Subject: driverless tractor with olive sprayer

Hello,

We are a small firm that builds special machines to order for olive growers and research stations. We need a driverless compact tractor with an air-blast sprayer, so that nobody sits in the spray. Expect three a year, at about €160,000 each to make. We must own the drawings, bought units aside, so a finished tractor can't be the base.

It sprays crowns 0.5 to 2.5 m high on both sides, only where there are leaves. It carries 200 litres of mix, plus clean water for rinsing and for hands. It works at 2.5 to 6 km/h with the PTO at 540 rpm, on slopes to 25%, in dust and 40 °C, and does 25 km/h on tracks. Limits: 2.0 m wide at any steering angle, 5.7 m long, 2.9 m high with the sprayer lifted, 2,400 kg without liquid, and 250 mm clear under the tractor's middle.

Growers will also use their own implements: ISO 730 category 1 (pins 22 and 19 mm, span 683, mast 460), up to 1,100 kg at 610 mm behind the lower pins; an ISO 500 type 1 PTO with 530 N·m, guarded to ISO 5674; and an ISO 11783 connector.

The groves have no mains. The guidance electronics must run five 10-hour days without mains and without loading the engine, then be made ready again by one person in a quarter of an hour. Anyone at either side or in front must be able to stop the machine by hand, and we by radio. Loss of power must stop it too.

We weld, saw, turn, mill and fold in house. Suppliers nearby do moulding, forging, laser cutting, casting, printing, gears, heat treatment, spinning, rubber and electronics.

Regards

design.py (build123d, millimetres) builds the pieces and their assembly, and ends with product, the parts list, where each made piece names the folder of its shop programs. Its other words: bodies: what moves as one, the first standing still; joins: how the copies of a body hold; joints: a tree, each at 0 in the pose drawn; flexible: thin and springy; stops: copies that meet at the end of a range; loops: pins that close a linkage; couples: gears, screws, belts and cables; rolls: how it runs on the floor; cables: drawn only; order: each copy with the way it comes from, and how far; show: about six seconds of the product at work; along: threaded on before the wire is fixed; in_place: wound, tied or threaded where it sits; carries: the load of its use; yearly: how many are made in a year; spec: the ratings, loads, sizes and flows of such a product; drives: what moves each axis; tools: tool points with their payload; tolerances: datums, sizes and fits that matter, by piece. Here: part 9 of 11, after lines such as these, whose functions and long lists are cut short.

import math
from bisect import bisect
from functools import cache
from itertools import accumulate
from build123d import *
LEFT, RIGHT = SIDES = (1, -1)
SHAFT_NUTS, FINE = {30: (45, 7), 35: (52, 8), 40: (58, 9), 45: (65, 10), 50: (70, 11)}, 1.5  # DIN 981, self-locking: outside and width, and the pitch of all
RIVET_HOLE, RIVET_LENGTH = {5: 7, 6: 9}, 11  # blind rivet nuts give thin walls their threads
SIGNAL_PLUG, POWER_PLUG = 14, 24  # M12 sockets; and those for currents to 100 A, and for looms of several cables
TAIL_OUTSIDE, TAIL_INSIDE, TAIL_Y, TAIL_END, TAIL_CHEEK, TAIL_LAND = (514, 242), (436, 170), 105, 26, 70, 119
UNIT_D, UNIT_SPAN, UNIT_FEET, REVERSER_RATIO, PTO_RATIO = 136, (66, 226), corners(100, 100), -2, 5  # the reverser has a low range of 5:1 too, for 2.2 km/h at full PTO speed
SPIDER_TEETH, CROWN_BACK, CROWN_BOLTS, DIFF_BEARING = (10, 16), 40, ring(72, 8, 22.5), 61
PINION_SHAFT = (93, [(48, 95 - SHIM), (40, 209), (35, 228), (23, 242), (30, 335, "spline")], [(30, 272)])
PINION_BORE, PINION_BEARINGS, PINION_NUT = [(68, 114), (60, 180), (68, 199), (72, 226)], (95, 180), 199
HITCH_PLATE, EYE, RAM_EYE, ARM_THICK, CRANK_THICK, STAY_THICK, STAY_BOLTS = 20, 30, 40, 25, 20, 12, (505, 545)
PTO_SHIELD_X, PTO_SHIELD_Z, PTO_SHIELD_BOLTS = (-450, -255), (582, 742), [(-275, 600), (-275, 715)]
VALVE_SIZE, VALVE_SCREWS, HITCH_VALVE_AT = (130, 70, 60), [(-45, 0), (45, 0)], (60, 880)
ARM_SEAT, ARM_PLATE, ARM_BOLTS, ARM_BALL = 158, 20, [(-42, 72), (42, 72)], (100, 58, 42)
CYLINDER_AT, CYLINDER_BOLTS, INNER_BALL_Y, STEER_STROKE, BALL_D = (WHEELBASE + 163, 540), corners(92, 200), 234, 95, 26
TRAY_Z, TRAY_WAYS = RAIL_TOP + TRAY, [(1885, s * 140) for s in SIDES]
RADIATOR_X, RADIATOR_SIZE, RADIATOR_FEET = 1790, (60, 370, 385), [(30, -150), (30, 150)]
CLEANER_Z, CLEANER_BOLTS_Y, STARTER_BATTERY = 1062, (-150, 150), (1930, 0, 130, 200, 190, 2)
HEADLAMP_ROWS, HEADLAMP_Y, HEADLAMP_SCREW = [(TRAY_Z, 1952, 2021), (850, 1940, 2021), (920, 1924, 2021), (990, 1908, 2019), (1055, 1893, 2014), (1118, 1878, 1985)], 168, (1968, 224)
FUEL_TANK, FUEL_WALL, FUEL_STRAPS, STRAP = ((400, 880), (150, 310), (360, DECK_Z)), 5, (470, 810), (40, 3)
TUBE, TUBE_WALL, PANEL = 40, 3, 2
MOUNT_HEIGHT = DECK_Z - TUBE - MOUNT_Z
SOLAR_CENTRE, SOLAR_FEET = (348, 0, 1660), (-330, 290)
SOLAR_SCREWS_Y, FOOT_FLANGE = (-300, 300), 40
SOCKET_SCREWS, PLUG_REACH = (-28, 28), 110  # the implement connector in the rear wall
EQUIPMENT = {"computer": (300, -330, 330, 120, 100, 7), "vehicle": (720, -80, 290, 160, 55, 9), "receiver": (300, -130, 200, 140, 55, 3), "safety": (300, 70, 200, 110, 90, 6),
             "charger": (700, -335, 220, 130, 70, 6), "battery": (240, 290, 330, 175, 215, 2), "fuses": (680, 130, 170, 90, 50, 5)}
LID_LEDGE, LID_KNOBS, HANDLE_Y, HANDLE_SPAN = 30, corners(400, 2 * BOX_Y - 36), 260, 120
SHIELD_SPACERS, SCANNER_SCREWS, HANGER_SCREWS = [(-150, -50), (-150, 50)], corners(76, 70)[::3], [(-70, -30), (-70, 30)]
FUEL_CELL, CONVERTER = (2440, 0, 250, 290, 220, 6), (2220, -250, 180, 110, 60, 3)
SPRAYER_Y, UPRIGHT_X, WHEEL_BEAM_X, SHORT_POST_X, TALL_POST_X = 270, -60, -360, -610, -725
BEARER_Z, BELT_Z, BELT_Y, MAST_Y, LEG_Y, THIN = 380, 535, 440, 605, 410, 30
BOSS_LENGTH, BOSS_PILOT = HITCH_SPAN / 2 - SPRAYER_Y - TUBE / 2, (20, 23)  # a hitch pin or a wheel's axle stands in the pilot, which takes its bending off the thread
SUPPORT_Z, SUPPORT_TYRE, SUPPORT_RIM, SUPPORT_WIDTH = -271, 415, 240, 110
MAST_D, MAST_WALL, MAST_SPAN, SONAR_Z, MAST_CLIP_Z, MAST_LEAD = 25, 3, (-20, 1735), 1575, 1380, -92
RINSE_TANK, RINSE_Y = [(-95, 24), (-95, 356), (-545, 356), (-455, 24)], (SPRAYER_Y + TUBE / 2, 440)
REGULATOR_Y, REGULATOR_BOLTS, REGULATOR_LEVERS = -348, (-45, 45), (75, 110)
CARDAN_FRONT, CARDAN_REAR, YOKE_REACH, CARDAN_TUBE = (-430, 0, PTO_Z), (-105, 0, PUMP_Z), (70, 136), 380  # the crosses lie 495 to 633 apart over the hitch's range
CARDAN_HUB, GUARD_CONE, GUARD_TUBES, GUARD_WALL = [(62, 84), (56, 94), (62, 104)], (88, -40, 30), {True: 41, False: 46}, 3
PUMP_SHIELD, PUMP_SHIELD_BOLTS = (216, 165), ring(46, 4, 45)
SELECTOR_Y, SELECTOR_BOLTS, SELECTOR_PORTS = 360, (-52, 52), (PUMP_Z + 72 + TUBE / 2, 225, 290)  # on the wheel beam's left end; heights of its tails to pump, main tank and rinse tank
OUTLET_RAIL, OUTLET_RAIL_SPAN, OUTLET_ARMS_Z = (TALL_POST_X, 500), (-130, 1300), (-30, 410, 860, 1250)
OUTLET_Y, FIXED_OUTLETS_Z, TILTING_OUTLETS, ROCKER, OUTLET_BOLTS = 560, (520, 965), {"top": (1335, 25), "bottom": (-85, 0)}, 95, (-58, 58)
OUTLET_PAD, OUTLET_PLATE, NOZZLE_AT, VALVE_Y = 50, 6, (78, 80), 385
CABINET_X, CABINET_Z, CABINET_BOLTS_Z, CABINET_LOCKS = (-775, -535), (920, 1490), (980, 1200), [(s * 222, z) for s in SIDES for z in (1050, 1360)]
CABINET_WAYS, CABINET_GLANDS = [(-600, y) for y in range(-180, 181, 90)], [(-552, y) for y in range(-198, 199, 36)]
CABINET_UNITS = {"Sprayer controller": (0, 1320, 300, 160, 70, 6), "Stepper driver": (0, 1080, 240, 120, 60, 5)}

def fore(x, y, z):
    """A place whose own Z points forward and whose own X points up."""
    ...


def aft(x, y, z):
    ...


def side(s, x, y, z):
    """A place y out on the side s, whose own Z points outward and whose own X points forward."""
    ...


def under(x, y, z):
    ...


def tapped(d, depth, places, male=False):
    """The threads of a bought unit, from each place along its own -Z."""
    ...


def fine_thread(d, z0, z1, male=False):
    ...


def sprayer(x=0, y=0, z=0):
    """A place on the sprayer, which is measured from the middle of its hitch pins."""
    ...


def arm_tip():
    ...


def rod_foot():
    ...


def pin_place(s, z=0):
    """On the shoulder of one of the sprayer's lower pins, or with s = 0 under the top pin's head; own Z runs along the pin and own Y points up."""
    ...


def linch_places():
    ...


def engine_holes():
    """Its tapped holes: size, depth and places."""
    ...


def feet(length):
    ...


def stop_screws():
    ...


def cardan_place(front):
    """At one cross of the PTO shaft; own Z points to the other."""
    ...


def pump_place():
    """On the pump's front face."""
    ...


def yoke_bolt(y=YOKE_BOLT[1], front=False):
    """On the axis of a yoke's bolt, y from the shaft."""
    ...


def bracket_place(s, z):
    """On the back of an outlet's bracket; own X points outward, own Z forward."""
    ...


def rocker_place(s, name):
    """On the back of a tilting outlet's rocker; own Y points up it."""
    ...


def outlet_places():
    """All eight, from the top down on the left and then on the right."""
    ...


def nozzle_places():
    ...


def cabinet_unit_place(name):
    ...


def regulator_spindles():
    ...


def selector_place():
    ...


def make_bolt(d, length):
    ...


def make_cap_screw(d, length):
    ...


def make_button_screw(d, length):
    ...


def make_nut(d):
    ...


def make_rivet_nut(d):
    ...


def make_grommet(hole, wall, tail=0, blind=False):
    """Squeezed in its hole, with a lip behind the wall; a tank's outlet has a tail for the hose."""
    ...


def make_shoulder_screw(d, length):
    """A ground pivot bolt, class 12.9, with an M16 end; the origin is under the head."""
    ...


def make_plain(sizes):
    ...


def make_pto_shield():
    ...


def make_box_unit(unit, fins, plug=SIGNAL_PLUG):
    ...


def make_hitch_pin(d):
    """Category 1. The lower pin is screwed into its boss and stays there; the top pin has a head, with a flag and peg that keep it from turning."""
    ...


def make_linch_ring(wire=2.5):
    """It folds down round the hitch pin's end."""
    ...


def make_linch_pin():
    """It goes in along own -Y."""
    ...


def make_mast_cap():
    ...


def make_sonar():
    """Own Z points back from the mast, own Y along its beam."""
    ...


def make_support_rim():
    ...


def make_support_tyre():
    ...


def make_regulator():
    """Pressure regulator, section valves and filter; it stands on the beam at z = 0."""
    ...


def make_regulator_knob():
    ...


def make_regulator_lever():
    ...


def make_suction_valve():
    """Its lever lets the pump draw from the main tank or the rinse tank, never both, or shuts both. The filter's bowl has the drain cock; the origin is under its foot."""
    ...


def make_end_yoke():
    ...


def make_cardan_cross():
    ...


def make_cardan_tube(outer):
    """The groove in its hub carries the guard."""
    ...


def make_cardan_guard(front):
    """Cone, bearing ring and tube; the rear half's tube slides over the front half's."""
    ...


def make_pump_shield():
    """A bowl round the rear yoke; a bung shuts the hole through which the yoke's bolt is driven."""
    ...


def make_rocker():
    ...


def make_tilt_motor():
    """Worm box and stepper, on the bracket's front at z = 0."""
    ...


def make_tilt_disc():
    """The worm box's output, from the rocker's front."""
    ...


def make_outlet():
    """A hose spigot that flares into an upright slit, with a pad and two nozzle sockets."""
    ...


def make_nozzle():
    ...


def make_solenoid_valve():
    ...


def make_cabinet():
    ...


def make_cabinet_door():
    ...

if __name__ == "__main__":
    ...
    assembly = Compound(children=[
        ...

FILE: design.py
        *[sprayer() * side(RIGHT, WHEEL_BEAM_X, RINSE_Y[0] + STRAP[1], z) * make_bolt(6, 12) for z in (0, BEARER_Z)],  # Bolt M6x12
        sprayer(UPRIGHT_X, REGULATOR_Y, BELT_Z + TUBE / 2) * make_regulator(),  # Regulator-1
        sprayer(UPRIGHT_X, REGULATOR_Y, BELT_Z + TUBE / 2) * regulator_spindles()[0] * make_regulator_knob(),  # Regulator knob-1
        *[sprayer(UPRIGHT_X, REGULATOR_Y, BELT_Z + TUBE / 2) * Pos(spot.position) * make_regulator_lever() for spot in regulator_spindles()[1:]],  # Regulator lever
        *[sprayer(UPRIGHT_X, REGULATOR_Y, BELT_Z + TUBE / 2) * under(0, y, -TUBE) * make_bolt(8, 55) for y in REGULATOR_BOLTS],  # Bolt M8x55
        *[selector_place() * Pos(0, y) * make_rivet_nut(6) for y in SELECTOR_BOLTS],  # Rivet nut M6
        selector_place() * make_suction_valve(),  # Suction valve-1
        *[selector_place() * Pos(0, y, 6) * make_bolt(6, 16) for y in SELECTOR_BOLTS],  # Bolt M6x16
        sprayer() * make_cabinet(),  # Cabinet-1
        *[sprayer() * under(*w, CABINET_Z[0]) * make_grommet(25, 2) for w in CABINET_WAYS],  # Grommet 25x2
        sprayer() * cabinet_unit_place("Sprayer controller") * make_box_unit(CABINET_UNITS["Sprayer controller"], 6, POWER_PLUG),  # Sprayer controller-1
        sprayer() * cabinet_unit_place("Stepper driver") * make_box_unit(CABINET_UNITS["Stepper driver"], 6),  # Stepper driver-1
        *[sprayer() * cabinet_unit_place(n) * f * Pos(0, 0, 2) * make_bolt(6, 12) for n, u in CABINET_UNITS.items() for f in feet(u[2])],  # Bolt M6x12
        *[sprayer() * side(s, TALL_POST_X, SPRAYER_Y + TUBE / 2, z) * make_bolt(8, 55) for s in SIDES for z in CABINET_BOLTS_Z],  # Bolt M8x55
        *[sprayer() * side(-s, TALL_POST_X, 2 + TUBE / 2 - SPRAYER_Y, z) * make_nut(8) for s in SIDES for z in CABINET_BOLTS_Z],  # Nut M8
        sprayer(CABINET_X[1]) * make_cabinet_door(),  # Cabinet door-1
        *[sprayer() * fore(CABINET_X[1] + 18, *k) * make_plain((-25, [(5, 0), (32, 12)], (), 1)) for k in CABINET_LOCKS[:2]],  # Lock screw
        *[sprayer() * fore(CABINET_X[1] + 18, *k) * make_button_screw(5, 25) for k in CABINET_LOCKS[2:]],  # Button screw M5x25
        *[sprayer(TALL_POST_X, s * VALVE_Y, z + THIN / 2) * make_solenoid_valve() for s in SIDES for z in OUTLET_ARMS_Z],  # Solenoid valve
        sprayer(UPRIGHT_X, LEFT * MAST_Y, MAST_SPAN[1]) * make_mast_cap(),  # Mast cap-1
        sprayer() * aft(UPRIGHT_X - MAST_D / 2, LEFT * MAST_Y, SONAR_Z) * make_sonar(),  # Sonar-1
        sprayer() * fore(UPRIGHT_X + MAST_D / 2, LEFT * MAST_Y, SONAR_Z) * make_bolt(6, 35),  # Bolt M6x35-2
        bracket_place(LEFT, TILTING_OUTLETS["top"][0]) * Pos(0, 0, OUTLET_PLATE) * make_tilt_motor(),  # Tilt motor-1
        rocker_place(LEFT, "top") * Pos(0, 0, OUTLET_PLATE) * make_tilt_disc(),  # Tilt disc-1
        *[bracket_place(LEFT, TILTING_OUTLETS["top"][0]) * Pos(0, y, 2 * OUTLET_PLATE) * make_cap_screw(6, 12) for y in OUTLET_BOLTS],  # Cap screw M6x12
        rocker_place(LEFT, "top") * make_rocker(),  # Rocker-1
        *[rocker_place(LEFT, "top") * under(x, -10, 0) * make_button_screw(6, 12) for x in (-40, 40)],  # Button screw M6x12
        outlet_places()[0] * make_outlet(),  # Outlet-1
        *[outlet_places()[0] * n * make_nozzle() for n in nozzle_places()],  # Nozzle
        *[outlet_places()[0] * under(0, y, OUTLET_PAD - 8) * make_cap_screw(6, 12) for y in OUTLET_BOLTS],  # Cap screw M6x12
        outlet_places()[1] * make_outlet(),  # Outlet-2
        *[outlet_places()[1] * n * make_nozzle() for n in nozzle_places()],  # Nozzle
        *[outlet_places()[1] * under(0, y, OUTLET_PAD - 8) * make_cap_screw(6, 12) for y in OUTLET_BOLTS],  # Cap screw M6x12
        outlet_places()[2] * make_outlet(),  # Outlet-3
        *[outlet_places()[2] * n * make_nozzle() for n in nozzle_places()],  # Nozzle
        *[outlet_places()[2] * under(0, y, OUTLET_PAD - 8) * make_cap_screw(6, 12) for y in OUTLET_BOLTS],  # Cap screw M6x12
        bracket_place(LEFT, TILTING_OUTLETS["bottom"][0]) * Pos(0, 0, OUTLET_PLATE) * make_tilt_motor(),  # Tilt motor-2
        rocker_place(LEFT, "bottom") * Pos(0, 0, OUTLET_PLATE) * make_tilt_disc(),  # Tilt disc-2
        *[bracket_place(LEFT, TILTING_OUTLETS["bottom"][0]) * Pos(0, y, 2 * OUTLET_PLATE) * make_cap_screw(6, 12) for y in OUTLET_BOLTS],  # Cap screw M6x12
        rocker_place(LEFT, "bottom") * make_rocker(),  # Rocker-2
        *[rocker_place(LEFT, "bottom") * under(x, -10, 0) * make_button_screw(6, 12) for x in (-40, 40)],  # Button screw M6x12
        outlet_places()[3] * make_outlet(),  # Outlet-4
        *[outlet_places()[3] * n * make_nozzle() for n in nozzle_places()],  # Nozzle
        *[outlet_places()[3] * under(0, y, OUTLET_PAD - 8) * make_cap_screw(6, 12) for y in OUTLET_BOLTS],  # Cap screw M6x12
        sprayer() * side(LEFT, WHEEL_BEAM_X, LEG_Y + TUBE / 2 + BOSS_LENGTH + SUPPORT_WIDTH / 2 - 1.5, SUPPORT_Z) * make_support_rim(),  # Support rim-1
        sprayer() * side(LEFT, WHEEL_BEAM_X, LEG_Y + TUBE / 2 + BOSS_LENGTH + SUPPORT_WIDTH / 2 - 1.5, SUPPORT_Z) * make_support_tyre(),  # Support tyre-1
        sprayer() * side(LEFT, WHEEL_BEAM_X, LEG_Y + TUBE / 2 + BOSS_LENGTH + SUPPORT_WIDTH / 2 - 1.5, SUPPORT_Z) * Pos(0, 0, SUPPORT_WIDTH / 2 - 1.5) * make_shoulder_screw(20, 130),  # Pivot screw 20x130-1
        sprayer(UPRIGHT_X, RIGHT * MAST_Y, MAST_SPAN[1]) * make_mast_cap(),  # Mast cap-2
        sprayer() * aft(UPRIGHT_X - MAST_D / 2, RIGHT * MAST_Y, SONAR_Z) * make_sonar(),  # Sonar-2
        sprayer() * fore(UPRIGHT_X + MAST_D / 2, RIGHT * MAST_Y, SONAR_Z) * make_bolt(6, 35),  # Bolt M6x35-3
        bracket_place(RIGHT, TILTING_OUTLETS["top"][0]) * Pos(0, 0, OUTLET_PLATE) * make_tilt_motor(),  # Tilt motor-3
        rocker_place(RIGHT, "top") * Pos(0, 0, OUTLET_PLATE) * make_tilt_disc(),  # Tilt disc-3
        *[bracket_place(RIGHT, TILTING_OUTLETS["top"][0]) * Pos(0, y, 2 * OUTLET_PLATE) * make_cap_screw(6, 12) for y in OUTLET_BOLTS],  # Cap screw M6x12
        rocker_place(RIGHT, "top") * make_rocker(),  # Rocker-3
        *[rocker_place(RIGHT, "top") * under(x, -10, 0) * make_button_screw(6, 12) for x in (-40, 40)],  # Button screw M6x12
        outlet_places()[4] * make_outlet(),  # Outlet-5
        *[outlet_places()[4] * n * make_nozzle() for n in nozzle_places()],  # Nozzle
        *[outlet_places()[4] * under(0, y, OUTLET_PAD - 8) * make_cap_screw(6, 12) for y in OUTLET_BOLTS],  # Cap screw M6x12
        outlet_places()[5] * make_outlet(),  # Outlet-6
        *[outlet_places()[5] * n * make_nozzle() for n in nozzle_places()],  # Nozzle
        *[outlet_places()[5] * under(0, y, OUTLET_PAD - 8) * make_cap_screw(6, 12) for y in OUTLET_BOLTS],  # Cap screw M6x12
        outlet_places()[6] * make_outlet(),  # Outlet-7
        *[outlet_places()[6] * n * make_nozzle() for n in nozzle_places()],  # Nozzle
        *[outlet_places()[6] * under(0, y, OUTLET_PAD - 8) * make_cap_screw(6, 12) for y in OUTLET_BOLTS],  # Cap screw M6x12
        bracket_place(RIGHT, TILTING_OUTLETS["bottom"][0]) * Pos(0, 0, OUTLET_PLATE) * make_tilt_motor(),  # Tilt motor-4
        rocker_place(RIGHT, "bottom") * Pos(0, 0, OUTLET_PLATE) * make_tilt_disc(),  # Tilt disc-4
        *[bracket_place(RIGHT, TILTING_OUTLETS["bottom"][0]) * Pos(0, y, 2 * OUTLET_PLATE) * make_cap_screw(6, 12) for y in OUTLET_BOLTS],  # Cap screw M6x12
        rocker_place(RIGHT, "bottom") * make_rocker(),  # Rocker-4
        *[rocker_place(RIGHT, "bottom") * under(x, -10, 0) * make_button_screw(6, 12) for x in (-40, 40)],  # Button screw M6x12
        outlet_places()[7] * make_outlet(),  # Outlet-8
        *[outlet_places()[7] * n * make_nozzle() for n in nozzle_places()],  # Nozzle
        *[outlet_places()[7] * under(0, y, OUTLET_PAD - 8) * make_cap_screw(6, 12) for y in OUTLET_BOLTS],  # Cap screw M6x12
        sprayer() * side(RIGHT, WHEEL_BEAM_X, LEG_Y + TUBE / 2 + BOSS_LENGTH + SUPPORT_WIDTH / 2 - 1.5, SUPPORT_Z) * make_support_rim(),  # Support rim-2
        sprayer() * side(RIGHT, WHEEL_BEAM_X, LEG_Y + TUBE / 2 + BOSS_LENGTH + SUPPORT_WIDTH / 2 - 1.5, SUPPORT_Z) * make_support_tyre(),  # Support tyre-2
        sprayer() * side(RIGHT, WHEEL_BEAM_X, LEG_Y + TUBE / 2 + BOSS_LENGTH + SUPPORT_WIDTH / 2 - 1.5, SUPPORT_Z) * Pos(0, 0, SUPPORT_WIDTH / 2 - 1.5) * make_shoulder_screw(20, 130),  # Pivot screw 20x130-2
        sprayer() * aft(*CARDAN_REAR) * make_end_yoke(),  # End yoke-1
        cardan_place(False) * make_cardan_cross(),  # Cardan cross-1
        cardan_place(False) * make_cardan_tube(False),  # Inner cardan tube-1
        cardan_place(False) * make_cardan_guard(False),  # Rear cardan guard-1
        yoke_bolt() * make_cap_screw(10, 55),  # Yoke screw-1
        pump_place() * make_pump_shield(),  # Pump shield-1
        *[pump_place() * Pos(*b, GUARD_WALL) * make_bolt(8, 20) for b in PUMP_SHIELD_BOLTS],  # Bolt M8x20
        yoke_bolt(PUMP_SHIELD[0] / 2) * make_grommet(25, 3, blind=True),  # Bung 25x3-5
        fore(*CARDAN_FRONT) * make_end_yoke(),  # End yoke-2
        cardan_place(True) * make_cardan_cross(),  # Cardan cross-2
        cardan_place(True) * make_cardan_tube(True),  # Outer cardan tube-1
        cardan_place(True) * make_cardan_guard(True),  # Front cardan guard-1
        yoke_bolt(front=True) * make_cap_screw(10, 55),  # Yoke screw-2
        make_pto_shield(),  # PTO shield-1
        *[side(s, x, TAIL_Y, z) * make_rivet_nut(6) for s in SIDES for x, z in PTO_SHIELD_BOLTS],  # Rivet nut M6
        *[side(s, x, TAIL_Y + HITCH_PLATE, z) * make_bolt(6, 35) for s in SIDES for x, z in PTO_SHIELD_BOLTS],  # Bolt M6x35
        *[pin_place(s) * make_hitch_pin(22) for s in SIDES],  # Lower link pin
        pin_place(0) * make_hitch_pin(19),  # Top link pin-1
        *[place * make_linch_pin() for place in linch_places()],  # Linch pin
        *[place * make_linch_ring() for place in linch_places()],  # Linch ring
    ])

product = {
    "name": "Driverless compact tractor with canopy sprayer",
    "yearly": 3,
    "pieces": {
        "Rear housing": {"folder": "rear_housing", "material": "ductile iron", "finish": "#232326 paint"},
        "Gear case": {"folder": "gear_case", "material": "ductile iron", "finish": "#232326 paint"},
        "Bell housing": {"folder": "bell_housing", "material": "ductile iron", "finish": "#232326 paint"},
        "Trumpet": {"folder": "trumpet", "material": "ductile iron", "finish": "#232326 paint"},
        "Input shaft": {"folder": "input_shaft", "material": "alloy steel 42CrMo4", "finish": "steel"},
        "Variator shaft": {"folder": "variator_shaft", "material": "alloy steel 42CrMo4", "finish": "steel"},
        "Front drive shaft": {"folder": "front_drive_shaft", "material": "alloy steel 42CrMo4", "finish": "steel"},
        "PTO layshaft": {"folder": "pto_layshaft", "material": "alloy steel 42CrMo4", "finish": "steel"},
        "PTO stub": {"folder": "pto_stub", "material": "alloy steel 42CrMo4", "finish": "steel"},
        "Fixed sheave": {"folder": "fixed_sheave", "material": "case-hardening steel 16MnCr5", "finish": "steel"},
        "Sliding sheave": {"folder": "sliding_sheave", "material": "case-hardening steel 16MnCr5", "finish": "steel"},
        "Sheave piston": {"folder": "sheave_piston", "material": "steel C45", "finish": "steel"},
        "Oil collar": {"bought": "around-the-shaft rotary union 60, 25 bar, with PTFE rings and torque arm", "finish": "bronze", "grams": 950},
        "Piston ring": {"bought": "ORING 121x4"},
        "Cylinder seal": {"bought": "pressure lip seal 40 x 52 x 7, 25 bar", "finish": "black rubber", "material": "rubber FKM"},
        "Drop gear": {"folder": "drop_gear", "material": "case-hardening steel 16MnCr5", "finish": "steel"},
        "PTO gear": {"folder": "pto_gear", "material": "case-hardening steel 16MnCr5", "finish": "steel"},
        "Hatch": {"folder": "hatch", "material": "mild steel S235", "finish": "#232326 paint"},
        "Hatch gasket": {"bought": "flange gasket 104 x 150, nitrile cork 2.5, squeezed to 2", "finish": "black rubber", "material": "rubber NBR"},
        "Bracket foot": {"folder": "bracket_foot", "material": "structural steel S355", "finish": "#232326 paint"},
        "Bull gear": {"folder": "bull_gear", "material": "case-hardening steel 16MnCr5", "finish": "steel"},
        "Final pinion": {"folder": "final_pinion", "material": "case-hardening steel 16MnCr5", "finish": "steel"},
        "Axle shaft": {"folder": "axle_shaft", "material": "alloy steel 42CrMo4", "finish": "steel"},
        "Rear hub": {"folder": "rear_hub", "material": "steel C45", "finish": "#232326 paint"},
        "Hub washer": {"folder": "hub_washer", "material": "mild steel S235", "finish": "#232326 paint"},
        "Diff case": {"folder": "diff_case", "material": "steel C45", "finish": "steel"},
        "Diff lid": {"folder": "diff_lid", "material": "steel C45", "finish": "steel"},
        "Diff carrier": {"folder": "diff_carrier", "material": "steel C45", "finish": "steel"},
        "Pinion carrier": {"folder": "pinion_carrier", "material": "steel C45", "finish": "steel"},
        "PTO carrier": {"folder": "pto_carrier", "material": "steel C45", "finish": "#232326 paint"},
        "Variator chain": {"bought": "link-plate variator chain 28 x 10 with rocker pins", "finish": "steel", "grams": 1400},
        "Driving sheave spring": {"bought": "crest-to-crest wave spring 108 x 127.6, free 34, solid 5, 70 N/mm", "finish": "spring steel", "grams": 90},
        "Driven sheave spring": {"bought": "crest-to-crest wave spring 108 x 127.6, free 34, solid 5, 70 N/mm", "finish": "spring steel", "grams": 90},
        "Reverser case": {"bought": "planetary reversing gearbox 2:1 and 5:1, wet clutches, input bearings for 4 kN, its own oil pump, 12 V valves and speed sensors", "finish": "#55585c paint", "grams": 13000, "threads": tapped(10, 30, [under(*f, 0) for f in UNIT_FEET])},
        "Reverser input": {"bought": "planetary reversing gearbox 2:1 and 5:1, wet clutches, input bearings for 4 kN, its own oil pump, 12 V valves and speed sensors", "finish": "steel", "grams": 1500},
        "Reverser output": {"bought": "planetary reversing gearbox 2:1 and 5:1, wet clutches, input bearings for 4 kN, its own oil pump, 12 V valves and speed sensors", "finish": "steel", "grams": 1500},
        "PTO clutch case": {"bought": "planetary gearbox 5:1 with wet clutch, its own oil pump and 12 V valve", "finish": "#55585c paint", "grams": 12000, "threads": tapped(10, 30, [under(*f, 0) for f in UNIT_FEET])},
        "PTO clutch input": {"bought": "planetary gearbox 5:1 with wet clutch, its own oil pump and 12 V valve", "finish": "steel", "grams": 1500},
        "PTO clutch output": {"bought": "planetary gearbox 5:1 with wet clutch, its own oil pump and 12 V valve", "finish": "steel", "material": "steel"},
        "Bevel pinion": {"bought": "case-hardened bevel pinion shaft, module 4.5, 10 teeth", "finish": "steel", "threads": fine_thread(40, PINION_NUT - 3, PINION_SHAFT[1][1][1], male=True)},
        "Crown wheel": {"bought": "case-hardened crown wheel, module 4.5, 40 teeth", "finish": "steel", "threads": tapped(10, 14, [(*b, CROWN_BACK) for b in CROWN_BOLTS])},
        "Side gear": {"bought": "forged differential gear set, module 4, 10 and 16 teeth, with cross pin", "finish": "steel"},
        "Spider gear": {"bought": "forged differential gear set, module 4, 10 and 16 teeth, with cross pin", "finish": "steel"},
        "Spider washer": {"bought": "saddle thrust washer 16 x 30 for a differential case of 88", "finish": "bronze", "material": "phosphor bronze"},
        "Diff pin": {"bought": "forged differential gear set, module 4, 10 and 16 teeth, with cross pin", "finish": "steel"},
        "Bore circlip": {"bought": "circlip DIN 472 110", "finish": "blackened steel", "material": "spring steel"},
        "Brake case": {"bought": "wet multi-disc brake 700 N m, spring applied, oil released", "finish": "#232326 paint", "grams": 4200},
        "Front drive clutch case": {"bought": "wet multi-disc clutch 450 N m, oil applied at 20 bar", "finish": "#232326 paint", "grams": 3600},
        "Front drive clutch hub": {"bought": "wet multi-disc clutch 450 N m, oil applied at 20 bar", "finish": "steel", "grams": 900},
        "Brake hub": {"bought": "wet multi-disc brake 700 N m, spring applied, oil released", "finish": "steel", "grams": 900},
        "Bearing 6204 outer": {"bought": "ball bearing 6204", "finish": "steel", "grams": 77},
        "Bearing 6204 inner": {"bought": "ball bearing 6204", "finish": "steel", "grams": 33},
        "End cap 62": {"bought": "sealing end cap 62 x 7, rubber-covered steel", "finish": "black rubber"},
        "Oil plug": {"bought": "screw plug M12 with bonded seal", "finish": "zinc steel", "threads": tapped(12, 12, [(0, 0, 0)], male=True)},
        "Axle breather": {"bought": "breather plug M12", "finish": "zinc steel", "threads": tapped(12, 12, [(0, 0, 0)], male=True)},
        "Filler breather": {"bought": "oil filler cap M24 with air filter", "finish": "black plastic", "threads": tapped(24, 12, [(0, 0, 0)], male=True)},
        "Circlip 30": {"bought": "circlip DIN 471 30", "finish": "blackened steel", "material": "spring steel", "flexible": True},
        "Bearing 6206 outer": {"bought": "ball bearing 6206", "finish": "steel", "grams": 140},
        "Bearing 6206 inner": {"bought": "ball bearing 6206", "finish": "steel", "grams": 60},
        "Bolt M8x30": {"bought": "ISO4017 M8x30"},
        "Bolt M10x30": {"bought": "ISO4017 M10x30"},
        "Bearing 32010 outer": {"bought": "taper roller bearing 32010 X", "finish": "steel", "grams": 259},
        "Bearing 32010 inner": {"bought": "taper roller bearing 32010 X", "finish": "steel", "grams": 111},
        "Bearing NUP1010 outer": {"bought": "cylindrical roller bearing NUP 1010", "finish": "steel", "grams": 160},
        "Bearing NUP1010 inner": {"bought": "cylindrical roller bearing NUP 1010", "finish": "steel", "grams": 130},
        "Bearing NUP206 outer": {"bought": "cylindrical roller bearing NUP 206", "finish": "steel", "grams": 120},
        "Bearing NUP206 inner": {"bought": "cylindrical roller bearing NUP 206", "finish": "steel", "grams": 100},
        "Dowel": {"bought": "ISO2338 10x24"},
        "Seal 30x52": {"bought": "rotary lip seal 30 x 52 x 7", "finish": "black rubber", "material": "rubber NBR"},
        "Bolt M12x40": {"bought": "ISO4017 M12x40"},
        "Bearing 6212 outer": {"bought": "ball bearing 6212-2RS", "finish": "steel", "grams": 546},
        "Bearing 6212 inner": {"bought": "ball bearing 6212-2RS", "finish": "steel", "grams": 234},
        "Seal 80x110": {"bought": "rotary lip seal 80 x 110 x 10", "finish": "black rubber", "material": "rubber NBR"},
        "Bolt M8x80": {"bought": "ISO4017 M8x80"},
        "Bolt M16x40": {"bought": "ISO4017 M16x40"},
        "Bearing 32008 outer": {"bought": "taper roller bearing 32008 X", "finish": "steel", "grams": 189},
        "Bearing 32008 inner": {"bought": "taper roller bearing 32008 X", "finish": "steel", "grams": 81},
        "Shaft nut M30": {"bought": "self-locking slotted shaft nut M30 x 1.5", "finish": "steel", "threads": fine_thread(30, 0, SHAFT_NUTS[30][1])},
        "Shaft nut M35": {"bought": "self-locking slotted shaft nut M35 x 1.5", "finish": "steel", "threads": fine_thread(35, 0, SHAFT_NUTS[35][1])},
        "Shaft nut M40": {"bought": "self-locking slotted shaft nut M40 x 1.5", "finish": "steel", "threads": fine_thread(40, 0, SHAFT_NUTS[40][1])},
        "Shaft nut M45": {"bought": "self-locking slotted shaft nut M45 x 1.5", "finish": "steel", "threads": fine_thread(45, 0, SHAFT_NUTS[45][1])},
        "Shaft nut M50": {"bought": "self-locking slotted shaft nut M50 x 1.5", "finish": "steel", "threads": fine_thread(50, 0, SHAFT_NUTS[50][1])},
        "Shim 40": {"bought": "shim pack DIN 988 40 x 48, 0.6 to 1.4 thick", "finish": "steel"},
        "Shim 68": {"bought": "shim pack DIN 988 60 x 68, 0.6 to 1.4 thick", "finish": "steel"},
        "Shim 80": {"bought": "shim pack DIN 988 72 x 80, 0.6 to 1.4 thick", "finish": "steel"},
        "Seal 35x72": {"bought": "rotary lip seal 35 x 72 x 8", "finish": "black rubber", "material": "rubber NBR"},
        "Bolt M12x45": {"bought": "ISO4017 M12x45"},
        "Circlip 60": {"bought": "circlip DIN 471 60", "finish": "blackened steel", "material": "spring steel", "flexible": True},
        "Hose stud": {"bought": "hose stud M18 x 1.5 with standpipe 12", "finish": "zinc steel", "threads": tapped(18, 12, [(0, 0, 0)], male=True)},
        "Oil filter": {"bought": "spin-on suction filter 100 l/min, 25 micron, with bypass, flange gasket and 38 hose tail", "finish": "#232326 paint", "grams": 1700},
        "Cable gland": {"bought": "oil-tight cable gland M20 x 1.5", "finish": "zinc steel", "threads": tapped(20, 12, [(0, 0, 0)], male=True)},
        "Left hitch plate": {"folder": "left_hitch_plate", "material": "structural steel S355", "finish": "#232326 paint"},
        "Right hitch plate": {"folder": "right_hitch_plate", "material": "structural steel S355", "finish": "#232326 paint"},
        "Hitch bar": {"folder": "hitch_bar", "material": "alloy steel 42CrMo4", "finish": "#232326 paint"},
        "Rockshaft": {"folder": "rockshaft", "material": "alloy steel 42CrMo4", "finish": "#232326 paint"},
        "Ram pin": {"folder": "ram_pin", "material": "alloy steel 42CrMo4", "finish": "steel"},
        "PTO shield": {"folder": "pto_shield", "material": "mild steel S235", "finish": "#232326 paint"},
        "Lift arm": {"folder": "lift_arm", "material": "structural steel S355", "finish": "#232326 paint"},
        "Ram crank": {"folder": "ram_crank", "material": "structural steel S355", "finish": "#232326 paint"},
        "Lower link": {"folder": "lower_link", "material": "structural steel S355", "finish": "#232326 paint"},
        "Stabiliser": {"bought": "telescopic stabiliser with ball joints and locking pin", "finish": "#232326 paint", "grams": 2900},
        "Pivot ball end": {"bought": "weld-on ball end, category 2", "finish": "#232326 paint", "material": "structural steel S355"},
        "Pivot ball": {"bought": "weld-on ball end, category 2", "finish": "zinc steel", "material": "structural steel S355"},
        "Hitch ball end": {"bought": "weld-on ball end, category 1", "finish": "#232326 paint", "material": "structural steel S355"},
        "Hitch ball": {"bought": "weld-on ball end, category 1", "finish": "zinc steel", "material": "structural steel S355"},
        "Pin sleeve": {"folder": "pin_sleeve", "material": "structural steel S355", "finish": "#232326 paint"},
        "Bush 60": {"bought": "self-lubricating flanged bronze bush 60 x 68 x 24", "finish": "bronze", "material": "phosphor bronze"},
        "Lift rod": {"bought": "levelling lift rod, category 1, with swivel clevises and lock nut", "finish": "#232326 paint", "material": "steel", "threads": tapped(16, 18, [(x, 0, -13) for x in (0, math.dist(arm_tip(), rod_foot()))])},
        "Top link": {"bought": "turnbuckle top link, category 1, with ball ends and lock nut", "finish": "#232326 paint", "grams": 2600},
        "Ram barrel": {"bought": "hydraulic cylinder 80/40, 170 bar, with position sensor", "finish": "#232326 paint", "material": "steel"},
        "Ram rod": {"bought": "hydraulic cylinder 80/40, 170 bar, with position sensor", "finish": "chrome"},
        "Hitch valve": {"bought": "proportional hitch valve 12 V 2 A with load-holding valve and 170 bar relief", "finish": "#77787a paint", "grams": 3400, "threads": tapped(8, 20, [under(*v, 0) for v in VALVE_SCREWS])},
        "Transmission valve": {"bought": "transmission valve block 12 V, 25 bar: two pressure valves 3 A, and valves 1.2 A for brake release and front drive", "finish": "#77787a paint", "grams": 3400, "threads": tapped(8, 20, [under(*v, 0) for v in VALVE_SCREWS])},
        "Steering valve": {"bought": "proportional steering valve 12 V 2 A, open centre, with 100 bar relief", "finish": "#77787a paint", "grams": 3400, "threads": tapped(8, 20, [under(*v, 0) for v in VALVE_SCREWS])},
        "Bolt M8x35": {"bought": "ISO4017 M8x35"},
        "Pivot screw 25x71": {"bought": "shoulder screw 25 x 71, M16, class 12.9", "finish": "#c8a648 paint", "material": "steel", "threads": tapped(16, 18, [(0, 0, -71)], male=True)},
        "Nut M16": {"bought": "ISO4032 M16"},
        "Pivot screw 25x230": {"bought": "shoulder screw 25 x 230, M16, class 12.9", "finish": "#c8a648 paint", "material": "steel", "threads": tapped(16, 18, [(0, 0, -230)], male=True)},
        "Pivot screw 20x40": {"bought": "shoulder screw 20 x 40, M16, class 12.9", "finish": "#c8a648 paint", "material": "steel", "threads": tapped(16, 18, [(0, 0, -40)], male=True)},
        "Bolt M12x25": {"bought": "ISO4017 M12x25"},
        "Bolt M16x30": {"bought": "ISO4017 M16x30"},
        "Engine block": {"bought": "four-cylinder diesel engine 2.2 l, 37 kW at 2800 rpm, with starter, 12 V 75 A alternator, governor actuator and fuel solenoid", "finish": "#2c2c2e paint", "grams": 172000, "threads": [thread for hole in engine_holes() for thread in tapped(*hole)]},
        "Crankshaft": {"bought": "four-cylinder diesel engine 2.2 l, 37 kW at 2800 rpm, with starter, 12 V 75 A alternator, governor actuator and fuel solenoid", "finish": "steel", "grams": 36000},
        "Engine fan": {"bought": "four-cylinder diesel engine 2.2 l, 37 kW at 2800 rpm, with starter, 12 V 75 A alternator, governor actuator and fuel solenoid", "finish": "black plastic", "grams": 1800},
        "Alternator pulley": {"bought": "four-cylinder diesel engine 2.2 l, 37 kW at 2800 rpm, with starter, 12 V 75 A alternator, governor actuator and fuel solenoid", "finish": "zinc steel", "grams": 300},
        "Fan belt": {"bought": "V-belt 13 x 8", "finish": "black rubber", "material": "rubber CR"},
        "Hydraulic pump": {"bought": "tandem gear pump 37 and 19 l/min, 170 bar, on the engine's accessory drive", "finish": "#55585c paint", "grams": 5200},
        "Fuel filter": {"bought": "diesel filter with water bowl", "finish": "#b87840 paint", "grams": 350, "threads": tapped(6, 10, [(0, 0, 0)], male=True)},
        "Silencer": {"bought": "spark-arresting exhaust silencer with a lagged and shielded tail pipe", "finish": "#4a4440 paint", "grams": 6500},
        "Cap screw M10x35": {"bought": "ISO4762 M10x35"},
        "Cap screw M10x45": {"bought": "ISO4762 M10x45"},
        "Frame rail": {"folder": "frame_rail", "material": "structural steel S355", "finish": "#141416 paint"},
        "Axle bracket": {"folder": "axle_bracket", "material": "structural steel S355", "finish": "#141416 paint"},
        "Centre housing": {"folder": "centre_housing", "material": "ductile iron", "finish": "#232326 paint"},
        "Swivel case": {"folder": "swivel_case", "material": "ductile iron", "finish": "#232326 paint"},
        "Kingpin head": {"folder": "kingpin_head", "material": "structural steel S355", "finish": "#232326 paint"},
        "Axle cover": {"folder": "axle_cover", "material": "structural steel S355", "finish": "#232326 paint"},
        "Trunnion": {"folder": "trunnion", "material": "structural steel S355", "finish": "#232326 paint"},
        "Nose carrier": {"folder": "nose_carrier", "material": "steel C45", "finish": "#232326 paint"},
        "Inner axle flange": {"folder": "inner_axle_flange", "material": "structural steel S355", "finish": "#232326 paint"},
        "Outer axle flange": {"folder": "outer_axle_flange", "material": "structural steel S355", "finish": "#232326 paint"},
        "Axle tube": {"folder": "axle_tube", "material": "structural steel S355", "finish": "#232326 paint"},
        "Propeller shaft": {"folder": "propeller_shaft", "material": "alloy steel 42CrMo4", "finish": "steel"},
        "Half shaft": {"folder": "half_shaft", "material": "alloy steel 42CrMo4", "finish": "steel"},
        "Kingpin shaft": {"folder": "kingpin_shaft", "material": "alloy steel 42CrMo4", "finish": "steel"},
        "Coupling sleeve": {"folder": "coupling_sleeve", "material": "alloy steel 42CrMo4", "finish": "blackened steel"},
        "Kingpin tube": {"folder": "kingpin_tube", "material": "alloy steel 42CrMo4", "finish": "steel"},
        "Kingpin cover": {"folder": "kingpin_cover", "material": "steel C45", "finish": "#232326 paint"},
        "Hub cover": {"folder": "hub_cover", "material": "steel C45", "finish": "#232326 paint"},
        "Front hub": {"folder": "front_hub", "material": "alloy steel 42CrMo4", "finish": "#141416 paint"},
        "Steering arm": {"folder": "steering_arm", "material": "alloy steel 42CrMo4", "finish": "#232326 paint"},
        "Bush 84": {"bought": "self-lubricating flanged bronze bush 84 x 92 x 29", "finish": "bronze", "material": "phosphor bronze"},
        "Needle bearing": {"bought": "drawn cup needle bearing HK3020", "finish": "steel"},
        "Swivel seal": {"bought": "axial face seal 58 x 92 x 3", "finish": "black rubber", "material": "rubber NBR"},
        "Set screw": {"bought": "ISO4026 M8x8"},
        "Half shaft gear": {"bought": "case-hardened bevel gear, module 5, 14 teeth, 80 degrees", "finish": "steel"},
        "Kingpin gear": {"bought": "case-hardened bevel gear, module 5, 19 teeth, 80 degrees", "finish": "steel"},
        "Hub pinion": {"bought": "matched bevel reducer set, module 4, 22 and 56 teeth, 80 degrees", "finish": "steel"},
        "Hub gear": {"bought": "matched bevel reducer set, module 4, 22 and 56 teeth, 80 degrees", "finish": "steel"},
        "Steering barrel": {"bought": "double-rod steering cylinder 63/45, 140 bar, tempered rod, with position sensor", "finish": "#232326 paint", "material": "steel"},
        "Steering rod": {"bought": "double-rod steering cylinder 63/45, 140 bar, tempered rod, with position sensor", "finish": "chrome", "threads": tapped(14, 22, [(0, 0, INNER_BALL_Y - 22), under(0, 0, 22 - INNER_BALL_Y)])},
        "Track rod": {"bought": "track rod with two ball joints, M14", "finish": "#c8a648 paint", "material": "steel"},
        "Inner ball stud": {"bought": "track rod with two ball joints, M14", "finish": "#c8a648 paint", "material": "steel", "threads": tapped(14, 18, [(0, 0, -22)], male=True)},
        "Outer ball stud": {"bought": "track rod with two ball joints, M14", "finish": "#c8a648 paint", "material": "steel", "threads": tapped(14, 18, [(0, 0, ARM_PLATE - ARM_BALL[2])], male=True)},
        "Bolt M14x40": {"bought": "ISO4017 M14x40"},
        "Bolt M12x35": {"bought": "ISO4017 M12x35"},
        "Circlip 50": {"bought": "circlip DIN 471 50", "finish": "blackened steel", "material": "spring steel", "flexible": True},
        "Cap screw M6x20": {"bought": "ISO4762 M6x20"},
        "End cap 110": {"bought": "steel closing cap 110 x 12 with a drain boss", "finish": "zinc steel", "grams": 350, "threads": tapped(12, 12, [(0, 0, 12)])},
        "Seal 58x80": {"bought": "rotary lip seal 58 x 80 x 8", "finish": "black rubber", "material": "rubber NBR"},
        "Bolt M8x25": {"bought": "ISO4017 M8x25"},
        "Bolt M10x40": {"bought": "ISO4017 M10x40"},
        "Cap screw M10x90": {"bought": "ISO4762 M10x90"},
        "Grommet 36x25": {"bought": "grommet, hole 36, wall 25", "finish": "black rubber", "material": "rubber NBR"},
        "Nose tray": {"folder": "nose_tray", "material": "mild steel S235", "finish": "#141416 paint"},
        "Grille": {"folder": "grille", "material": "mild steel S235", "finish": "#141416 paint"},
        "Left vent screen": {"folder": "left_vent_screen", "material": "mild steel S235", "finish": "#141416 paint"},
        "Left headlamp": {"bought": "left headlamp 12 V 55 W", "finish": "chrome", "grams": 900, "threads": tapped(6, 16, [under(HEADLAMP_SCREW[0], LEFT * HEADLAMP_SCREW[1], TRAY_Z)])},
        "Right vent screen": {"folder": "right_vent_screen", "material": "mild steel S235", "finish": "#141416 paint"},
        "Right headlamp": {"bought": "right headlamp 12 V 55 W", "finish": "chrome", "grams": 900, "threads": tapped(6, 16, [under(HEADLAMP_SCREW[0], RIGHT * HEADLAMP_SCREW[1], TRAY_Z)])},
        "Radiator": {"bought": "radiator with oil cooler and fan shroud", "finish": "#2a2a2c paint", "grams": 11000, "threads": tapped(8, 20, [under(*f, 0) for f in RADIATOR_FEET] + [fore(RADIATOR_SIZE[0], y, CLEANER_Z - TRAY_Z) for y in CLEANER_BOLTS_Y])},
        "Air cleaner": {"bought": "dry air cleaner, 5 inch", "finish": "black plastic", "grams": 1300},
        "Starter battery": {"bought": "starter battery 12 V 55 Ah in its carrier, with isolator and 250 A fuse", "finish": "#22502a plastic", "grams": 14000, "threads": tapped(6, 16, feet(STARTER_BATTERY[2]))},
        "Fuel tank": {"folder": "fuel_tank", "material": "HDPE", "finish": "black plastic"},
        "Fuel tank strap": {"folder": "fuel_tank_strap", "material": "mild steel S235", "finish": "#141416 paint"},
        "Filler cap": {"bought": "vented rubber filler plug 25", "finish": "black rubber", "grams": 40, "material": "rubber EPDM"},
        "Filler neck": {"bought": "fuel filler neck 44 with vented screw cap", "finish": "black plastic", "grams": 190},
        "Rivet nut M6": {"bought": "blind rivet nut M6, flush head", "finish": "zinc steel", "threads": tapped(6, RIVET_LENGTH, [(0, 0, 0)])},
        "Grommet 36x4": {"bought": "grommet, hole 36, wall 4", "finish": "black rubber", "material": "rubber NBR"},
        "Button screw M6x12": {"bought": "ISO7380 M6x12"},
        "Bolt M8x20": {"bought": "ISO4017 M8x20"},
        "Bolt M6x16": {"bought": "ISO4017 M6x16"},
        "Cab rear beam": {"folder": "cab_rear_beam", "material": "mild steel S235", "finish": "#141416 paint"},
        "Cab front beam": {"folder": "cab_front_beam", "material": "mild steel S235", "finish": "#141416 paint"},
        "Cab front post": {"folder": "cab_front_post", "material": "mild steel S235", "finish": "#141416 paint"},
        "Cab rear post": {"folder": "cab_rear_post", "material": "mild steel S235", "finish": "#141416 paint"},
        "Cab top beam": {"folder": "cab_top_beam", "material": "mild steel S235", "finish": "#141416 paint"},
        "Cab top rail": {"folder": "cab_top_rail", "material": "mild steel S235", "finish": "#141416 paint"},
        "Deck rail": {"folder": "deck_rail", "material": "mild steel S235", "finish": "#141416 paint"},
        "Deck": {"folder": "deck", "material": "mild steel S235", "finish": "#141416 paint"},
        "Arch wall": {"folder": "arch_wall", "material": "mild steel S235", "finish": "#141416 paint"},
        "Mudguard": {"folder": "mudguard", "material": "ASA", "finish": "#0c3fb0 plastic"},
        "Left side panel": {"folder": "left_side_panel", "material": "mild steel S235", "finish": "#141416 paint"},
        "Right side panel": {"folder": "right_side_panel", "material": "mild steel S235", "finish": "#141416 paint"},
        "Front panel": {"folder": "front_panel", "material": "mild steel S235", "finish": "#141416 paint"},
        "Rear panel": {"folder": "rear_panel", "material": "mild steel S235", "finish": "#141416 paint"},
        "Step": {"folder": "step", "material": "structural steel S355", "finish": "#141416 paint"},
        "Lamp arm": {"folder": "lamp_arm", "material": "mild steel S235", "finish": "#141416 paint"},
        "Window": {"folder": "window", "material": "acrylic", "finish": "#1c2624 plastic"},
        "Roof plate": {"folder": "roof_plate", "material": "mild steel S235", "finish": "#141416 paint"},
        "Visor": {"folder": "visor", "material": "mild steel S235", "finish": "#26262b paint"},
        "Roof shell": {"folder": "roof_shell", "material": "ASA", "finish": "#0c3fb0 plastic"},
        "Rear solar foot": {"folder": "rear_solar_foot", "material": "mild steel S235", "finish": "#141416 paint"},
        "Front solar foot": {"folder": "front_solar_foot", "material": "mild steel S235", "finish": "#141416 paint"},
        "Solar frame": {"bought": "solar panel 24 V 140 W", "finish": "aluminium", "grams": 4500, "threads": tapped(6, 16, [under(x, y, 0) for x in SOLAR_FEET for y in SOLAR_SCREWS_Y])},
        "Solar glass": {"bought": "solar panel 24 V 140 W", "finish": "#10182e plastic", "grams": 8000},
        "Cowl": {"folder": "cowl", "material": "ASA", "finish": "#0c3fb0 plastic"},
        "Bonnet": {"folder": "bonnet", "material": "ASA", "finish": "#0c3fb0 plastic"},
        "Work lamp": {"bought": "oval work lamp 12 V 55 W", "finish": "black plastic", "grams": 420, "threads": tapped(6, 16, [under(0, 0, 0)])},
        "Work lens": {"bought": "oval work lamp 12 V 55 W", "finish": "#c4c8ce plastic", "grams": 120},
        "Tail lamp": {"bought": "tail and brake lamp 12 V", "finish": "#b02018 plastic", "grams": 180, "threads": tapped(6, 16, [under(0, 0, 0)])},
        "Rubber mount": {"bought": "anti-vibration mount 50 x 40 M10, male and female", "finish": "black rubber", "grams": 190, "threads": tapped(10, 20, [(0, 0, 0)], male=True) + tapped(10, 17, [(0, 0, MOUNT_HEIGHT)])},
        "Guidance computer": {"bought": "rugged real-time computer 24 V 75 W, CAN and Ethernet", "finish": "aluminium", "grams": 3100, "threads": tapped(6, 16, feet(EQUIPMENT["computer"][2]))},
        "Vehicle controller": {"bought": "mobile machine controller 12 V, 2 CAN, 16 outputs of 4 A", "finish": "#303236 paint", "grams": 1500, "threads": tapped(6, 16, feet(EQUIPMENT["vehicle"][2]))},
        "Satellite receiver": {"bought": "dual-antenna RTK receiver 24 V 6 W", "finish": "#d8b020 paint", "grams": 1600, "threads": tapped(6, 16, feet(EQUIPMENT["receiver"][2]))},
        "Safety controller": {"bought": "two-channel safety controller 24 V with radio stop", "finish": "#e0c010 plastic", "grams": 900, "threads": tapped(6, 16, feet(EQUIPMENT["safety"][2]))},
        "Fuse box": {"bought": "power distribution box 12 V with 80 A main fuse and fuses 10, 25 and 40 A", "finish": "black plastic", "grams": 600, "threads": tapped(6, 16, feet(EQUIPMENT["fuses"][2]))},
        "Charge controller": {"bought": "solar and fuel cell charge controller 24 V 40 A with fuses", "finish": "#2a5aa0 paint", "grams": 2200, "threads": tapped(6, 16, feet(EQUIPMENT["charger"][2]))},
        "Equipment battery": {"bought": "sealed lead battery 24 V 55 Ah in its case, with isolator and 50 A fuse", "finish": "#3a3c40 plastic", "grams": 34000, "threads": tapped(6, 16, feet(EQUIPMENT["battery"][2]))},
        "Interface board": {"folder": "interface_board", "material": "FR4", "finish": "green"},
        "Standoff": {"bought": "STANDOFF M3x13"},
        "Crush sleeve M10x40": {"folder": "crush_sleeve_m10x40", "material": "mild steel S235", "finish": "#141416 paint"},
        "Grommet 50x3": {"bought": "grommet, hole 50, wall 3", "finish": "black rubber", "material": "rubber NBR"},
        "Cap screw M3x8": {"bought": "ISO4762 M3x8"},
        "Grommet 50x5": {"bought": "grommet, hole 50, wall 5", "finish": "black rubber", "material": "rubber NBR"},
        "Tank outlet 12x5": {"bought": "push-in tank outlet with lip seal and hose tail, hole 12, wall 5", "finish": "black rubber", "material": "rubber NBR"},
        "Nut M6": {"bought": "ISO7040 M6"},
        "Bolt M10x55": {"bought": "ISO4017 M10x55"},
        "Button screw M5x16": {"bought": "ISO7380 M5x16"},
        "Grommet 50x2": {"bought": "grommet, hole 50, wall 2", "finish": "black rubber", "material": "rubber NBR"},
        "Grommet 16x2": {"bought": "grommet, hole 16, wall 2", "finish": "black rubber", "material": "rubber NBR"},
        "Bolt M6x55": {"bought": "ISO4017 M6x55"},
        "Implement socket": {"bought": "implement connector ISO 11783, 12 V 30 A and CAN: panel socket and bayonet plug", "finish": "black plastic", "grams": 140, "threads": tapped(6, 12, [(x, 0, 12) for x in SOCKET_SCREWS])},
        "Implement plug": {"bought": "implement connector ISO 11783, 12 V 30 A and CAN: panel socket and bayonet plug", "finish": "black plastic", "grams": 120},
        "Rubber washer": {"bought": "EPDM washer 6.4 x 14 x 3", "finish": "black rubber", "grams": 1, "material": "rubber EPDM"},
        "Spacer M6x113": {"bought": "hexagon spacer M6 x 113, male and female", "finish": "zinc steel", "threads": tapped(6, 8, [(0, 0, 0)], male=True) + tapped(6, 16, [(0, 0, 113)])},
        "Spacer M6x103": {"bought": "hexagon spacer M6 x 103, male and female", "finish": "zinc steel", "threads": tapped(6, 8, [(0, 0, 0)], male=True) + tapped(6, 16, [(0, 0, 103)])},
        "Grommet 25x13": {"bought": "grommet, hole 25, wall 13", "finish": "black rubber", "material": "rubber NBR"},
        "Button screw M6x20": {"bought": "ISO7380 M6x20"},
        "Grommet 25x3": {"bought": "grommet, hole 25, wall 3", "finish": "black rubber", "material": "rubber NBR"},
        "Spacer M6x94": {"bought": "hexagon spacer M6 x 94, male and female", "finish": "zinc steel", "threads": tapped(6, 8, [(0, 0, 0)], male=True) + tapped(6, 16, [(0, 0, 94)])},
        "Bolt M6x12": {"bought": "ISO4017 M6x12"},
        "Button screw M6x8": {"bought": "ISO7380 M6x8"},
        "Gantry foot": {"folder": "gantry_foot", "material": "mild steel S235", "finish": "#141416 paint"},

        "Gantry arm": {"folder": "gantry_arm", "material": "mild steel S235", "finish": "#141416 paint"},
        "Gantry post": {"folder": "gantry_post", "material": "mild steel S235", "finish": "#141416 paint"},
        "Gantry beam": {"folder": "gantry_beam", "material": "mild steel S235", "finish": "#141416 paint"},
        "Bar packer": {"folder": "bar_packer", "material": "mild steel S235", "finish": "#141416 paint"},
        "Sensor bar": {"folder": "sensor_bar", "material": "mild steel S235", "finish": "#4a4846 paint"},
        "Saddle": {"folder": "saddle", "material": "aluminium 5052-H32", "finish": "#e8e8e4 paint"},
        "Beacon arm": {"folder": "beacon_arm", "material": "mild steel S235", "finish": "#141416 paint"},
        "Stop plate": {"folder": "stop_plate", "material": "mild steel S235", "finish": "#141416 paint"},
        "Antenna base": {"bought": "RTK satellite antenna, 5/8-11 socket", "finish": "black plastic", "grams": 330, "threads": [{"male": False, "d": 15.88, "pitch": 2.309, "from": [0, 0, 0], "to": [0, 0, 22]}]},
        "Antenna dome": {"bought": "RTK satellite antenna, 5/8-11 socket", "finish": "white plastic", "grams": 150},
        "Antenna bolt": {"bought": "hexagon bolt 5/8-11 x 66", "finish": "zinc steel", "threads": [{"male": True, "d": 15.88, "pitch": 2.309, "from": [0, 0, 0], "to": [0, 0, -66]}]},
        "Whip aerial": {"bought": "whip aerial 430 MHz, stud M6", "finish": "#3a3836 paint", "grams": 160, "threads": tapped(6, 10, [(0, 0, 0)], male=True)},
        "Camera pedestal": {"bought": "outdoor camera 24 V with inertial unit, housing and pedestal", "finish": "#e8e8e4 paint", "grams": 700, "threads": tapped(6, 10, [(0, 0, 0)], male=True)},
        "Camera housing": {"bought": "outdoor camera 24 V with inertial unit, housing and pedestal", "finish": "#e8e8e4 paint", "grams": 3200},
        "Camera window": {"bought": "outdoor camera 24 V with inertial unit, housing and pedestal", "finish": "#20242a plastic", "grams": 60},
        "Router": {"bought": "outdoor wireless router 24 V 12 W with two aerials", "finish": "white plastic", "grams": 1100, "threads": tapped(6, 10, [(0, 0, 0)], male=True)},
        "Beacon base": {"bought": "amber beacon 12 V 10 W", "finish": "black plastic", "grams": 420, "threads": tapped(6, 16, [under(0, 0, 0)])},
        "Beacon dome": {"bought": "amber beacon 12 V 10 W", "finish": "#f0560c plastic", "grams": 160},
        "Signal lamp": {"bought": "side lamp with indicator 12 V", "finish": "#e0a030 plastic", "grams": 200, "threads": tapped(6, 16, stop_screws())},
        "Stop box": {"bought": "emergency stop station, two break contacts, 24 V", "finish": "#c8c8c4 plastic", "grams": 220, "threads": tapped(6, 16, stop_screws())},
        "Stop button": {"bought": "emergency stop station, two break contacts, 24 V", "finish": "#d83810 plastic", "grams": 30},
        "Crush sleeve M8x50": {"folder": "crush_sleeve_m8x50", "material": "mild steel S235", "finish": "#141416 paint"},
        "Grommet 16x3": {"bought": "grommet, hole 16, wall 3", "finish": "black rubber", "material": "rubber NBR"},
        "Bolt M8x130": {"bought": "ISO4017 M8x130"},
        "Nut M8": {"bought": "ISO7040 M8"},
        "Bolt M6x65": {"bought": "ISO4017 M6x65"},
        "Bolt M6x35": {"bought": "ISO4017 M6x35"},
        "Outrigger tube": {"folder": "outrigger_tube", "material": "mild steel S235", "finish": "#141416 paint"},
        "Left outrigger tube": {"folder": "left_outrigger_tube", "material": "mild steel S235", "finish": "#141416 paint"},
        "Post foot": {"folder": "post_foot", "material": "mild steel S235", "finish": "#141416 paint"},
        "Lead plug": {"bought": "in-line plug and socket M12, four poles", "finish": "#8a8a88 plastic", "grams": 30},
        "Outrigger cross tube": {"folder": "outrigger_cross_tube", "material": "mild steel S235", "finish": "#141416 paint"},
        "Stop post": {"folder": "stop_post", "material": "mild steel S235", "finish": "#141416 paint"},
        "Post cap": {"folder": "post_cap", "material": "mild steel S235", "finish": "#141416 paint"},
        "Box tray": {"folder": "box_tray", "material": "mild steel S235", "finish": "#0c3fb0 paint"},
        "Box end": {"folder": "box_end", "material": "mild steel S235", "finish": "#0c3fb0 paint"},
        "Box lid": {"folder": "box_lid", "material": "mild steel S235", "finish": "#0c3fb0 paint"},
        "Bottle rack": {"folder": "bottle_rack", "material": "mild steel S235", "finish": "#9a9ca0 paint"},
        "Scanner hanger": {"folder": "scanner_hanger", "material": "structural steel S355", "finish": "#e8e8e4 paint"},
        "Upper shield": {"folder": "upper_shield", "material": "aluminium 5052-H32", "finish": "#e8e8e4 paint"},
        "Lower shield": {"folder": "lower_shield", "material": "aluminium 5052-H32", "finish": "#e8e8e4 paint"},
        "Handle": {"bought": "bow handle 120, M6", "finish": "black plastic", "grams": 45, "threads": tapped(6, 16, [under(s * HANDLE_SPAN / 2, 0, 0) for s in SIDES])},
        "Knob": {"bought": "knurled knob screw M5 x 10", "finish": "black plastic", "grams": 14, "threads": tapped(5, 10, [(0, 0, 0)], male=True)},
        "Fuel cell": {"bought": "air-cooled PEM fuel cell 24 V 1200 W with fan and safety controller", "finish": "#b4b8bc paint", "grams": 19000, "threads": tapped(6, 16, feet(FUEL_CELL[2]))},
        "Fuel cell converter": {"bought": "DC converter 24 V 40 A with fuse", "finish": "aluminium", "grams": 1800, "threads": tapped(6, 16, feet(CONVERTER[2]))},
        "Hydride bottle": {"bought": "metal hydride bottle 1500 litres with solenoid valve 24 V 3 W, relief valve and regulator 0.5 bar", "finish": "aluminium", "grams": 13000, "threads": tapped(6, 16, [under(0, 0, 0)])},
        "Leak sensor": {"bought": "hydrogen leak sensor 24 V, alarm at 1%", "finish": "black plastic", "grams": 60, "threads": tapped(6, 16, [under(0, 0, 0)])},
        "Scanner body": {"bought": "laser scanner 270 degrees 20 m, 24 V 10 W", "finish": "#b8b8b0 paint", "grams": 950, "threads": tapped(6, 16, SCANNER_SCREWS)},
        "Scanner window": {"bought": "laser scanner 270 degrees 20 m, 24 V 10 W", "finish": "black plastic", "grams": 150},
        "Bolt M10x70": {"bought": "ISO4017 M10x70"},
        "Nut M10": {"bought": "ISO7040 M10"},
        "Rivet nut M5": {"bought": "blind rivet nut M5, flush head", "finish": "zinc steel", "threads": tapped(5, RIVET_LENGTH, [(0, 0, 0)])},
        "Grommet 25x2": {"bought": "grommet, hole 25, wall 2", "finish": "black rubber", "material": "rubber NBR"},
        "Spacer M6x40": {"bought": "hexagon spacer M6 x 40, male and female", "finish": "zinc steel", "threads": tapped(6, 8, [(0, 0, 0)], male=True) + tapped(6, 16, [(0, 0, 40)])},
        "Rear tyre": {"bought": "farm traction tyre 315/80 R22.5, tubeless", "finish": "black rubber", "grams": 46000, "material": "rubber NR"},
        "Front tyre": {"bought": "farm traction tyre 27 x 8.50-15, tubeless", "finish": "black rubber", "grams": 16000, "material": "rubber NR"},
        "Tyre valve": {"bought": "snap-in tyre valve TR413", "finish": "black rubber", "grams": 12, "material": "rubber EPDM"},
        "Rear rim": {"folder": "rear_rim", "material": "mild steel S235", "finish": "#e8e8e4 paint"},
        "Front rim": {"folder": "front_rim", "material": "mild steel S235", "finish": "#e8e8e4 paint"},
